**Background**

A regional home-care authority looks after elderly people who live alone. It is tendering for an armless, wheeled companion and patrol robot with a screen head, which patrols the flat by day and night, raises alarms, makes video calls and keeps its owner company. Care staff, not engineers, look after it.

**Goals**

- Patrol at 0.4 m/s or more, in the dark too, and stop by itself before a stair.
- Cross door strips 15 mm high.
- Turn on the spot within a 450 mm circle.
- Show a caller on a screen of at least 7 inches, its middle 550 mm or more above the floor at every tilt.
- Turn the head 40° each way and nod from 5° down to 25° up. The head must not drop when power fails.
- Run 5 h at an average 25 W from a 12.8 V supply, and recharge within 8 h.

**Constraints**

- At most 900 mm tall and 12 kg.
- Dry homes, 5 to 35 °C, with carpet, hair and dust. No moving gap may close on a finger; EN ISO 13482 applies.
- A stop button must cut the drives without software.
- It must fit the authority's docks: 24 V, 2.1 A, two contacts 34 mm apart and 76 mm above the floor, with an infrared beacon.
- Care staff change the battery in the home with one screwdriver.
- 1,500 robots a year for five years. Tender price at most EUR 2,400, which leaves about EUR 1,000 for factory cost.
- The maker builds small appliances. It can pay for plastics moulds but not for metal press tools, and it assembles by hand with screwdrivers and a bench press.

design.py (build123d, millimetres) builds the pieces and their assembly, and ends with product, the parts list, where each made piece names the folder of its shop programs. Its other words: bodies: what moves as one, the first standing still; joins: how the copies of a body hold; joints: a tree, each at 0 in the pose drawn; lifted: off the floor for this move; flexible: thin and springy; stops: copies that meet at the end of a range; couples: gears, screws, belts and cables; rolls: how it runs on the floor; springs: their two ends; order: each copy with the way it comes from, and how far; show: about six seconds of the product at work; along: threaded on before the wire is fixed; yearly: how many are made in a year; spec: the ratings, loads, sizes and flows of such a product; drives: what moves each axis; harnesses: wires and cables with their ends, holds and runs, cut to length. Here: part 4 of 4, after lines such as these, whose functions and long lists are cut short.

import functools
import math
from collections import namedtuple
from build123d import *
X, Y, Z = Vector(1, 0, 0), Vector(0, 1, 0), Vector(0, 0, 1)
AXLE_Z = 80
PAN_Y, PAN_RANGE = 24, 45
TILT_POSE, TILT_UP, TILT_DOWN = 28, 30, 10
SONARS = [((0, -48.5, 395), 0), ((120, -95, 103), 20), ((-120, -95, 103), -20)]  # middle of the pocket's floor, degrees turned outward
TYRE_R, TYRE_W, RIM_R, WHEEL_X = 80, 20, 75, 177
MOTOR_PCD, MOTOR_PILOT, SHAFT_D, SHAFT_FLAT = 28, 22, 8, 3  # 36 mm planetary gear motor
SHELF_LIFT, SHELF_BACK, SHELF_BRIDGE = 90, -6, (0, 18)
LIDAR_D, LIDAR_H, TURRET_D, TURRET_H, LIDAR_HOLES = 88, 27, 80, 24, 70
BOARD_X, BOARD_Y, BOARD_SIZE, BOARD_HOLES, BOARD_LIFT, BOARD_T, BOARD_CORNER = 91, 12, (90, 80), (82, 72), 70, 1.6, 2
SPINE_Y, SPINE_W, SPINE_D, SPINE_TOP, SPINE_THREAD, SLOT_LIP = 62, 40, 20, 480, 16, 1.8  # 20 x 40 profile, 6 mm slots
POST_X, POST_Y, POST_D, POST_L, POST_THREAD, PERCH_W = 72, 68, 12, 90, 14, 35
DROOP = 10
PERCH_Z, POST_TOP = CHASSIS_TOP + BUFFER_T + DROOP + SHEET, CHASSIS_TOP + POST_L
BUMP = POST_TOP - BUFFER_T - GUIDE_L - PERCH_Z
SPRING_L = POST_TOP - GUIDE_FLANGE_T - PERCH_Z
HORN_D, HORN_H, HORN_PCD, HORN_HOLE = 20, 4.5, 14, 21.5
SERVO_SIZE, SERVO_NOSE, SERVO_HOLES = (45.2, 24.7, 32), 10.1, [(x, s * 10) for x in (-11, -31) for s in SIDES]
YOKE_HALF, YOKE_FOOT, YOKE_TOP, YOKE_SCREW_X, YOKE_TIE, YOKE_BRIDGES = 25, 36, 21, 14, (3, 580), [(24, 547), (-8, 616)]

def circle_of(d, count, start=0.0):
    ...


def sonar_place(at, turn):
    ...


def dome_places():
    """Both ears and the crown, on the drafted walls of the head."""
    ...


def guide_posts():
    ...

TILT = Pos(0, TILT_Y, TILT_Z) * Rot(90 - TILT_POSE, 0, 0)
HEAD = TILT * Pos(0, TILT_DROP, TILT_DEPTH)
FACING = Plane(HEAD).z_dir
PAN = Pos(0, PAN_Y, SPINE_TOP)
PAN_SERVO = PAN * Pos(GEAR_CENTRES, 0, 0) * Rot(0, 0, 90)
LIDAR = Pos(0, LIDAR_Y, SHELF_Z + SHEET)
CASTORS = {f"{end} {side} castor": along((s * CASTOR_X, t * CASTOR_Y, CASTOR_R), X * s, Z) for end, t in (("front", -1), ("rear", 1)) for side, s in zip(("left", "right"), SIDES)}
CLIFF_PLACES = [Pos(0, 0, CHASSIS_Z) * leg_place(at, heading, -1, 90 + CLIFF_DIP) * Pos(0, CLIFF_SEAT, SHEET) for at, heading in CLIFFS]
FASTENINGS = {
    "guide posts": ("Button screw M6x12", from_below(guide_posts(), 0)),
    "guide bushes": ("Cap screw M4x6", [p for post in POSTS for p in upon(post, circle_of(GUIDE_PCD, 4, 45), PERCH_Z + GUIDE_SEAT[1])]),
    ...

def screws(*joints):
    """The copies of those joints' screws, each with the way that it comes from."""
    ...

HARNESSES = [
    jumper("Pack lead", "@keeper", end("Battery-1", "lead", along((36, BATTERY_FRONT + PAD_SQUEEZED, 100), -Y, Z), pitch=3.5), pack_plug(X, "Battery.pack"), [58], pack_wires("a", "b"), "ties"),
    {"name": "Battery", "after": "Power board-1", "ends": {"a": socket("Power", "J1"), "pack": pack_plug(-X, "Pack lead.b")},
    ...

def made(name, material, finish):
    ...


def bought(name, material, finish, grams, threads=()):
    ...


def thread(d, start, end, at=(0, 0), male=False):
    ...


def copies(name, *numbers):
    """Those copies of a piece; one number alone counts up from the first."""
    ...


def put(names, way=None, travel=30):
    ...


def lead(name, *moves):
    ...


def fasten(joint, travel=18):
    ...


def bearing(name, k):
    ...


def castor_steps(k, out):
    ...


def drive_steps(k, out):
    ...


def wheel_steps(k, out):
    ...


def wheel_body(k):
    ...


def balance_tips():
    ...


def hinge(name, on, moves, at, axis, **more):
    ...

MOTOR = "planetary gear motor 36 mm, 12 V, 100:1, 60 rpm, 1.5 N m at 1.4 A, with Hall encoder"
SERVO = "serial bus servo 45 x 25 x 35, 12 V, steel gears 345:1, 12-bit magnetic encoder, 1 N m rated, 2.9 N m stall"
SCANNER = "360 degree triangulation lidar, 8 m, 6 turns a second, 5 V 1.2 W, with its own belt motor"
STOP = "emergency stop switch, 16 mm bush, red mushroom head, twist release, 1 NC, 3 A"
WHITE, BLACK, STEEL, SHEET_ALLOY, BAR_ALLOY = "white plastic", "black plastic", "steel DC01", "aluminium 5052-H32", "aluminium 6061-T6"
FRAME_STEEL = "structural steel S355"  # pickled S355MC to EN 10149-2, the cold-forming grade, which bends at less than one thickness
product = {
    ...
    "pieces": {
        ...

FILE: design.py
        **made("Wheel", "PA6-GF30", "dark grey plastic"), **made("Tyre", "TPU", "black rubber"),
        **made("Bezel", "acrylic", "#07090c plastic"), **made("Bezel tape", "foam", BLACK), **made("Foam pad", "foam", "dark grey plastic"),
        **made("Chassis", FRAME_STEEL, "zinc steel"), **made("Motor bracket", STEEL, "zinc steel"), **made("Gusset", STEEL, "zinc steel"), **made("Battery strap", STEEL, "zinc steel"),
        **made("Lidar shelf", STEEL, "zinc steel"), **made("Shell bracket", STEEL, "zinc steel"), **made("Neck deck", STEEL, "zinc steel"), **made("Drive cradle", FRAME_STEEL, "zinc steel"), **made("Battery keeper", STEEL, "zinc steel"),
        **made("Servo cheek", SHEET_ALLOY, "aluminium"), **made("Bearing cheek", SHEET_ALLOY, "aluminium"), **made("Head fork", SHEET_ALLOY, "aluminium"), **made("Display carrier", SHEET_ALLOY, "aluminium"),
        **made("Spine", "aluminium 6063-T6", "anodised aluminium"), **made("Battery bed", STEEL, "zinc steel"), **made("Collar spider", SHEET_ALLOY, "aluminium"),
        **made("Bearing block", BAR_ALLOY, "aluminium"), **made("Wheel spacer", BAR_ALLOY, "aluminium"), **made("Pan spacer", BAR_ALLOY, "aluminium"), **made("Pan housing", BAR_ALLOY, "aluminium"),
        **made("Pan spindle", BAR_ALLOY, "aluminium"), **made("Tilt hub", BAR_ALLOY, "aluminium"), **made("Tilt pivot", BAR_ALLOY, "aluminium"),
        **made("Axle sleeve", BAR_ALLOY, "aluminium"), **made("Spindle sleeve", BAR_ALLOY, "aluminium"),
        **made("Axle", "steel C45", "blackened steel"), **made("Charging contact", "brass C360", "nickel"),
        **made("Spindle gear", "acetal (POM)", WHITE), **made("Servo gear", "acetal (POM)", BLACK), **made("Cradle spring", "spring steel", "steel"), **made("Balance spring", "spring steel", "steel"),
        **made("Motion board", "FR4", "green plastic"), **made("Power board", "FR4", "green plastic"), **made("Key board", "FR4", "green plastic"),
        "Gear motor": bought(MOTOR, "steel and zinc", "steel", 409, [thread(3, 0, -7, at) for at in circle_of(MOTOR_PCD, 4, 45)]),
        "Gear motor shaft": bought(MOTOR, "steel C45", "steel", 11),
        "Coupling": bought("Oldham coupling D20 x 28 with clamp hubs, bores 8 and 8, 3 N m, takes 1 mm of offset and 2 degrees", "aluminium", "aluminium", 17),
        "Guide bush": bought("linear ball bush LMK12LUU, 12 x 21 x 57, long, square flange, 657 N, static moment 10.9 N m", "bearing steel", "steel", 100),
        "Buffer": bought("rubber washer 12 x 22 x 2", "rubber NBR", "black rubber", 0.7),
        "Hook bush": bought("flanged plain bush 2 x 3.5 x 3.5, flange 6, plastic", "acetal (POM)", "dark grey plastic", 0.05),
        "Servo": bought(SERVO, "pa6, glass-filled", BLACK, 51, [thread(2, 0, -6, at) for at in SERVO_HOLES]),
        "Servo horn": bought(SERVO, "aluminium", "aluminium", 4, [thread(3, HORN_H, 0.3, at) for at in circle_of(HORN_PCD, 4)]),
        "Castor wheel": bought("omni wheel 58 mm, two rows of polyurethane rollers, plain bore 8, 10 kg", "pa6", BLACK, 55),
        "Lidar base": bought(SCANNER, "ABS", BLACK, 105),
        "Lidar turret": bought(SCANNER, "ABS", BLACK, 65),
        "Battery": bought("LiFePO4 battery pack 12.8 V 12 Ah, 4S2P, with protection board and thermistor, 20 A, 100 x 90 x 72", "cells in PVC sleeve", "blue plastic", 1300),
        "Ultrasonic sensor": bought("ultrasonic range module, two 12 mm transducers, 40 kHz, 5 V 0.05 W", "FR4 and ABS", BLACK, 7),
        "Cliff sensor": bought("infrared distance sensor 4 to 50 cm, 100 readings a second, 5 V 0.06 W", "FR4 and ABS", BLACK, 2),
        "Dock receiver": bought("infrared receiver 38 kHz in an 8 mm flanged holder with leads, 3.3 V", "PC", BLACK, 2),
        "Speaker": bought("boxed loudspeaker 30 x 70, 4 ohm, 3 W", "ABS", BLACK, 28),
        "Display": bought("8.4 inch IPS display module with bonded touch glass, MIPI, 2.5 W", "glass and steel", "#e6fbfa plastic", 230),
        "Camera": bought("USB camera module 5 megapixels, adhesive face, 5 V 0.5 W", "FR4 and glass", "dark grey plastic", 4),
        "Microphone array": bought("USB two-microphone module, adhesive face, 5 V 0.1 W", "FR4", "green plastic", 3),
        "Antenna": bought("adhesive WLAN antenna with U.FL lead", "polyimide", BLACK, 1),
        "Warning label": bought("self-adhesive polyester label 68 x 18 x 0.2, yellow, printed: Do not lean on the robot", "polyester", "#f2c11d plastic", 0.3),
        "Computer": bought("Android single-board computer with WLAN, stereo amplifier and heat sink, 9 to 18 V, 6 W", "FR4 and aluminium", "green plastic", 65),
        "Main switch": {"bought": "SWITCH rocker", "finish": BLACK},
        "Charging jack": {"bought": "JACK 5.5x2.1"},
        "Jack nut": {"bought": "ISO4035 M8x1"},
        "Stop button": bought(STOP, "pa6", "red plastic", 16, [thread(16, -9.5, -0.5, male=True)]),
        "Stop button nut": bought("panel nut M16 x 1, 19 across flats", "pa6", "grey plastic", 1.5, [thread(16, 0, 4)]),
        **{f"{name} bearing {ring}": {"bought": f"BEARING {size}"} for name, size in (("Wheel", 608), ("Pan", 6805)) for ring in ("outer", "inner")},
        **{f"Tilt bearing {ring}": bought("flanged ball bearing F6801-2Z, 12 x 21 x 5", "bearing steel", "steel", grams) for ring, grams in (("outer", 5), ("inner", 2))},
        "Axle circlip": {**bought("shaft circlip DIN 471 8 x 0.8, groove 7.6 x 0.9", "spring steel", "blackened steel", 0.2), "flexible": True},
        "Spindle circlip": {**bought("shaft circlip DIN 471 25 x 1.2, groove 23.9 x 1.3", "spring steel", "blackened steel", 1.8), "flexible": True},
        "Guide post": bought("hardened and ground linear shaft 12 g6 x 90, tapped M6 at both ends", "hardened shaft steel", "steel", 74, [thread(6, 0, POST_THREAD), thread(6, POST_L, POST_L - POST_THREAD)]),
        "Castor pin": bought("shoulder screw 8 x 25, M6, ISO 7379, 12.9", "alloy steel 12.9", "blackened steel", 17, [thread(6, -2.6, -11, male=True)]),
        "Board standoff": bought("hexagon spacer pillar M3 x 70, male-female, 5.5 across flats, zinc plated steel", "zinc steel", "zinc steel", 14, [thread(3, BOARD_LIFT, BOARD_LIFT - 8), thread(3, 0, -6, male=True)]),
        "Shelf standoff": bought("hexagon spacer pillar M3 x 90, male-female, 5.5 across flats, zinc plated steel", "zinc steel", "zinc steel", 18, [thread(3, SHELF_LIFT, SHELF_LIFT - 8), thread(3, 0, -6, male=True)]),
        "Yoke standoff": bought("brass spacer pillar M3 x 50, tapped at both ends", "brass", "brass", 10, [thread(3, 0, 8), thread(3, 2 * YOKE_HALF, 2 * YOKE_HALF - 8)]),
        "Clinch standoff": {"bought": "STANDOFF M3x8"},
        "Slot nut": bought("slot nut M4 for a 6 mm slot, with a sprung ball that holds it where it is put", "zinc steel", "zinc steel", 2, [thread(4, 1, -3.2)]),
        "Cable clip": bought("nylon P-clip for a 7.1 mm bundle, 9.5 wide, hole 3.2", "pa6", WHITE, 0.6),
        "Wheel washer": bought("penny washer M4 x 16", "zinc steel", "zinc steel", 1.5),
        "Arbor washer": bought("penny washer M4 x 30", "zinc steel", "zinc steel", 7),
        "Wheel screw": {"bought": "ISO7380 M4x8"},
        "Dowel": {"bought": "ISO2338 2.5x8"},
        "Gear sleeve": bought("aluminium round spacer M3 x 10, plain, outside 6", "aluminium", "aluminium", 0.55),
        "Contact washer": bought("brass washer 4.3 x 12 x 1", "brass", "brass", 0.8),
        "Lock washer": bought("spring lock washer M4, DIN 127 B, 4.1 x 7.6 x 0.9", "spring steel", "zinc steel", 0.2),
        "Washer M3": {"bought": "ISO7089 M3"},
        "Spring cap": bought("large or penny washer M6, 30 x 1.5, zinc steel", "zinc steel", "zinc steel", 8),
        "Bed spacer": bought("aluminium round spacer M3 x 9, plain, outside 8", "aluminium", "aluminium", 1),
        "Nut M4": {"bought": "ISO4032 M4"},
        "Nut M6": {"bought": "ISO4032 M6"},
        **{kind: {"bought": {"Cap": "ISO4762", "Pan": "ISO7045", "Button": "ISO7380"}[kind.split()[0]] + " " + kind.split()[-1]} for kind, _ in FASTENINGS.values() if "Plastics" not in kind},
        **{f"Plastics screw 3x{n}": bought(f"thread-forming pan head screw for plastics K30 x {n}, blunt end", "zinc steel", "zinc steel", 0.6, [{**thread(3, 0, -n, male=True), "pitch": -1.34}]) for n in (8, 10)},
    },
    "bodies": {
        "base": ["Chassis-1"],
        "cradle": ["Drive cradle-1", *(copy for name in ("Motor bracket", "Gear motor", "Bearing block", "Wheel spacer", "Guide bush") for copy in copies(name, 2)), *copies("Wheel bearing outer", 4),
                   *screws("motor 1", "motor 2", "motor brackets", "bearing blocks", "guide bushes")],
        "left wheel": wheel_body(1),
        "right wheel": wheel_body(2),
        **{name: [f"Castor wheel-{k}"] for k, name in enumerate(CASTORS, 1)},
        "lidar": ["Lidar turret-1"],
        "pan gear": ["Servo gear-1", "Servo horn-1", *screws("servo gear")],
        "neck": ["Pan spindle-1", *copies("Pan bearing inner", 2), "Spindle circlip-1", "Spindle gear-1", "Servo cheek-1", "Bearing cheek-1", "Yoke standoff-1", "Servo-2", "Tilt bearing outer-1", "Neck cover-1",
                 "Spindle sleeve-1", "Collar spider-1", "Left barrel-1", "Right barrel-1", *copies("Gear sleeve", 4), "Dowel-5", *screws("tilt servo", "yoke tie", "yoke", "neck cover")],
        "head": ["Head fork-1", "Servo horn-2", "Tilt hub-1", "Tilt pivot-1", "Arbor washer-1", "Tilt bearing inner-1", "Display carrier-1", "Head frame-1", "Bezel-1", "Bezel tape-1", "Display-1", *copies("Foam pad", 5, 6), "Camera-1",
                 "Microphone array-1", "Antenna-1", "Warning label-1", *copies("Clinch standoff", 4), "Computer-1", "Head back-1", *copies("Dome", 3), *copies("Washer M3", 4), "Chin liner-1", "Hook bush-1",
                 *screws("fork", "carrier", "computer", "chin liner", "tilt hub", "trunnions", "tilt stops", "arbor", "domes", "head back")],
    },
    "joins": [
        *([f"Tyre-{k}", f"Wheel-{k}", "overmould"] for k in (1, 2)),
        # Bearing seats are drawn at nominal size: they are transition fits, and shoulders, plates and circlips hold the rings
        # A shaft is pressed in with the far inner ring on the anvil, and the sleeve backs the near one, so that no load crosses the balls
        *([f"Wheel bearing {ring}-{k}", f"{seat}-{(k + 1) // 2}", "press"] for k in range(1, 5) for ring, seat in (("outer", "Bearing block"), ("inner", "Axle"))),
        *([f"Pan bearing {ring}-{k}", seat, "press"] for k in (1, 2) for ring, seat in (("outer", "Pan housing-1"), ("inner", "Pan spindle-1"))),
        ["Tilt bearing inner-1", "Tilt pivot-1", "press"],  # on the bench: the pivot stands on the anvil, and the ram bears on the inner ring
        *([name, "Display carrier-1", "press"] for name in copies("Clinch standoff", 4)),
        *([f"Coupling-{k}", f"{shaft}-{k}", "clamp"] for k in (1, 2) for shaft in ("Gear motor shaft", "Axle")),
        ["Hook bush-1", "Head fork-1", "press"],
        *([f"Buffer-{k + end}", f"Guide post-{k}", "press"] for k in (1, 2) for end in (0, 2)),
        *([f"Dowel-{k}", seat, "press"] for k, seat in enumerate(2 * ["Spine-1"] + 2 * ["Pan housing-1"] + ["Pan spindle-1"], 1)),
        *([name, "Spindle gear-1", "press"] for name in copies("Gear sleeve", 4)),
        *([f"Sonar sleeve-{k}", other, "glue"] for k in (1, 2, 3) for other in ("Front shell-1", f"Ultrasonic sensor-{k}")),  # elastic polyurethane adhesive
        *([name, "Rear shell-1", "glue"] for name in copies("Dock receiver", 2)),
        ["Main switch-1", "Rear shell-1", "snap"],
        *(["Bezel tape-1", name, "glue"] for name in ("Head frame-1", "Bezel-1")),
        ["Warning label-1", "Bezel-1", "glue"],
        *([name, "Head frame-1", "glue"] for name in ("Camera-1", "Microphone array-1", "Antenna-1")),
        *([f"Foam pad-{k}", on, "glue"] for k, on in enumerate(3 * ["Battery strap-1"] + ["Battery keeper-1"] + 2 * ["Display-1"], 1)),
    ],
    "joints": [
        {"name": "suspension", "type": "slide", "on": "base", "moves": "cradle", "at": [POST_X, POST_Y, PERCH_Z], "axis": list(Z), "range": [-DROOP, BUMP], "lifted": True},  # the wheels drop as a sill lifts the body by its castors
        hinge("left wheel", "cradle", "left wheel", (WHEEL_X, 0, AXLE_Z), X),
        hinge("right wheel", "cradle", "right wheel", (-WHEEL_X, 0, AXLE_Z), X),
        hinge("pan", "base", "neck", PAN.position, Z, range=[-PAN_RANGE, PAN_RANGE]),
        hinge("tilt", "neck", "head", TILT.position, X, range=[TILT_POSE - TILT_UP, TILT_POSE + TILT_DOWN]),
        hinge("pan gear", "base", "pan gear", PAN_SERVO.position, Z),
        hinge("lidar", "base", "lidar", LIDAR.position + Z * LIDAR_H, Z),
        *(hinge(name, "base", name, place.position, X) for name, place in CASTORS.items()),
    ],
    # Pan and tilt meet their hard stops only past the controller's range: the yoke on the cup's lugs, and the fork's two screws in the barrel's slots
    "stops": [{"joint": "suspension", "at": -DROOP, "between": ["Drive cradle-1", "Buffer-1"]}, {"joint": "suspension", "at": BUMP, "between": ["Guide bush-1", "Buffer-3"]}],
    "springs": [
        *({"copy": f"Cradle spring-{k}", "from": ["cradle", [*at, POST_TOP - SPRING_L]], "to": ["base", [*at, POST_TOP]]} for k, at in enumerate(guide_posts(), 1)),
        {"copy": "Balance spring-1", "from": ["neck", balance_tips()[0]], "to": ["head", balance_tips()[1]]},
    ],
    "couples": [{"follows": "pan gear", "drive": "pan", "ratio": -1, "between": ["Servo gear-1", "Spindle gear-1"]}],
    "rolls": {"along": [0, -1, 0], "wheels": [["left wheel", "Tyre-1"], ["right wheel", "Tyre-2"], *([name, f"Castor wheel-{k}"] for k, name in enumerate(CASTORS, 1))]},
    # The drivers hold each wheel motor to 2 A, which sets its peak; speed is ramped at 1.7 m/s2 at most, at which no castor lifts. Picked up, the robot's cliff sensors lose the floor, and its wheels stop.
    # The balance spring carries the head, so that it stays where it is without power.
    "drives": [
        {"joint": "left wheel", "by": ["Gear motor-1", "Gear motor shaft-1"], "rated": 1.5, "peak": 2.2, "speed": 360},
        {"joint": "right wheel", "by": ["Gear motor-2", "Gear motor shaft-2"], "rated": 1.5, "peak": 2.2, "speed": 360},
        {"joint": "pan", "by": ["Servo-1", "Servo horn-1"], "rated": 0.9, "peak": 2.6, "speed": 60},
        {"joint": "tilt", "by": ["Servo-2", "Servo horn-2"], "rated": 1, "peak": 2.9, "speed": 45},
        {"joint": "lidar", "by": ["Lidar base-1", "Lidar turret-1"], "rated": 0.005, "peak": 0.015, "speed": 2160},
    ],
    "harnesses": HARNESSES,
    "order": [
        put("Chassis-1"),
        *(step for k, place in enumerate(CASTORS.values(), 1) for step in castor_steps(k, Plane(place).z_dir)),
        *(put(f"Cliff sensor-{k}", Plane(p).z_dir, 20) for k, p in enumerate(CLIFF_PLACES, 1)), *fasten("cliff sensors"),
        {"group": "cradle", "steps": [put("Drive cradle-1"), *drive_steps(1, X), *drive_steps(2, -X), *fasten("motor brackets"), *fasten("bearing blocks")]},
        # The ball bushes line themselves up on the posts before they are screwed to the cradle
        put(copies("Guide post", 2), Z), *fasten("guide posts"), put(copies("Buffer", 2), Z, POST_L + 5), put("@cradle", Z, POST_L), put(copies("Guide bush", 2), Z, POST_L), *fasten("guide bushes"),
        put(copies("Cradle spring", 2), Z, POST_L), put(copies("Buffer", 3, 4), Z), put(copies("Spring cap", 2), Z), *fasten("spring caps"),
        {"group": "spine", "steps": [put("Spine-1"), put(copies("Dowel", 2), -Y), *(put(copies("Slot nut", k, k + 1), Z, SPINE_TOP) for k in (1, 3, 5, 7))]},
        put("@spine", Z), *fasten("spine"), put(copies("Gusset", 2), Z), *fasten("gusset feet"), put(copies("Shell bracket", 2), -Y), *fasten("slots"),
        {"group": "strap", "steps": [put("Battery strap-1"), put("Foam pad-1", -Z, 80), put("Foam pad-2", -X), put("Foam pad-3", X)]},
        put(copies("Bed spacer", 4), Z), put("Battery bed-1", Z), put("@strap", Z, 90), *fasten("strap"),
        *(put(name, Z, 110) for name in (*copies("Board standoff", 8), *copies("Shelf standoff", 4), "Motion board-1", "Power board-1")), *fasten("boards"),
        put("Lidar shelf-1", Z), *fasten("shelf"), put(["Lidar base-1", "Lidar turret-1"], Z), *fasten("lidar"), lead("Recess liner-1", Z * 43, -Y * 160), *fasten("liner"),
        {"group": "spindle gear", "steps": [put("Spindle gear-1"), put(copies("Gear sleeve", 4), Z)]},
        {"group": "spindle", "steps": [put("Pan spindle-1"), put("Dowel-5", Z)]},
        {"group": "pan unit", "steps": [
            put("Pan housing-1"), put(copies("Dowel", 3, 4), Z), put(bearing("Pan", 2), Z), put("Pan spacer-1", Z), put("Spindle sleeve-1", Z), put(bearing("Pan", 1), Z), put("Neck deck-1", Z), *fasten("housing"),
            put(["Servo-1", "Servo horn-1"], -Z), *fasten("pan servo"), put("@spindle", Z, 40), put("Spindle circlip-1", -Z), put("@spindle gear", Z), put("Servo gear-1", Z), *fasten("servo gear")]},
        put("@pan unit", Z, 50), *fasten("deck"), put("Neck cup-1", Z, 40), *fasten("cup", 45),
        {"group": "yoke", "steps": [
            put("Servo cheek-1"), put(["Servo-2", "Servo horn-2"], -X), *fasten("tilt servo"), put("Yoke standoff-1", -X), put("Collar spider-1", -X), put("Bearing cheek-1", -X), *fasten("yoke tie")]},
        put("@yoke", Z, 110), *fasten("yoke"), put("Neck cover-1", Z, 160), put("Left barrel-1", X, 50), put("Right barrel-1", -X, 50), *fasten("neck cover"),
        {"group": "carrier", "steps": [put("Display carrier-1"), put(copies("Clinch standoff", 4), FACING), put("Head fork-1", -FACING), put("Hook bush-1", -X), *fasten("fork"), put("Computer-1", -FACING), *fasten("computer")]},
        {"group": "face", "steps": [
            put("Head frame-1"), put("Bezel tape-1", FACING), put("Bezel-1", FACING), put("Warning label-1", FACING), put(["Display-1", "Camera-1", "Microphone array-1", "Antenna-1"], -FACING), put(copies("Foam pad", 5, 6), -FACING),
            put("@carrier", -FACING), put(copies("Washer M3", 4), -FACING), *fasten("carrier"), put("Chin liner-1", -FACING, 80), *fasten("chin liner")]},
        {"group": "pivot", "steps": [put("Tilt pivot-1"), put(bearing("Tilt", 1), X)]},
        put("@face", FACING, 90), put("@pivot", -X, 40), put("Tilt hub-1", X), *fasten("trunnions"), *fasten("tilt hub", 25), *fasten("tilt stops"), put("Balance spring-1", -X), put("Arbor washer-1", -X), *fasten("arbor"),
        {"group": "head back", "steps": [put("Head back-1"), *(put(f"Dome-{k}", Plane(HEAD * p).z_dir) for k, p in enumerate(dome_places(), 1)), *fasten("domes", 12)]},
        lead("@head back", -FACING * 35, Y * 70 + Z * 15, (Y + Z) * 70), *fasten("head back", 60),
        {"group": "front", "steps": [
            put("Front shell-1"), *(put(f"{name}-{k}", -Plane(sonar_place(*at)).z_dir, 15) for k, at in enumerate(SONARS, 1) for name in ("Sonar sleeve", "Ultrasonic sensor")),
            put("Keypad-1", Y), put("Key board-1", Y), *fasten("key board"), put(copies("Speaker", 2), Y), *fasten("speakers")]},
        put("@front", -Y, 240), *fasten("front shell", 12),
        {"group": "rear", "steps": [
            put("Rear shell-1"), put(["Charging jack-1", "Stop button-1", "Main switch-1", *copies("Dock receiver", 2), *copies("Charging contact", 2)], Y, 40), put(["Jack nut-1", "Stop button nut-1"], -Y),
            *(put(copies(name, 2), -Y) for name in ("Contact washer", "Lock washer", "Nut M4")), put("Cable clip-1", -Y), *fasten("cable clip")]},
        put("@rear", Y, 160), *fasten("rear shell", 45), *fasten("shell ties", 45), *fasten("skirts"),
        {"group": "keeper", "steps": [put("Battery keeper-1"), put("Foam pad-4", Y)]},
        put("Battery-1", -Y, 130), put("@keeper", -Y, 80), *fasten("keeper"), lead("Nose panel-1", -Z * 4.5 - Y * 2.4, -Y * 40), *fasten("nose"),
        put("Bottom cover-1", -Z, 70), *fasten("bottom cover", 40),
        *wheel_steps(1, X), *wheel_steps(2, -X),
    ],
    "show": [
        {"move": {"roll": 400, "lidar": 1080, "tilt": 22}, "seconds": 1.6},
        {"move": {"pan": 42, "lidar": 1800}, "seconds": 0.9},
        {"move": {"pan": -42, "tilt": 35, "lidar": 2880}, "seconds": 1.5},
        {"move": {"pan": 0, "tilt": 0, "lidar": 3600}, "seconds": 1},
        {"move": {"roll": 0, "lidar": 4680}, "seconds": 1.6},
    ],
    "spec": {"grams": 10000, "volts": 12.8, "watts": 25, "run_hours": 5},
}
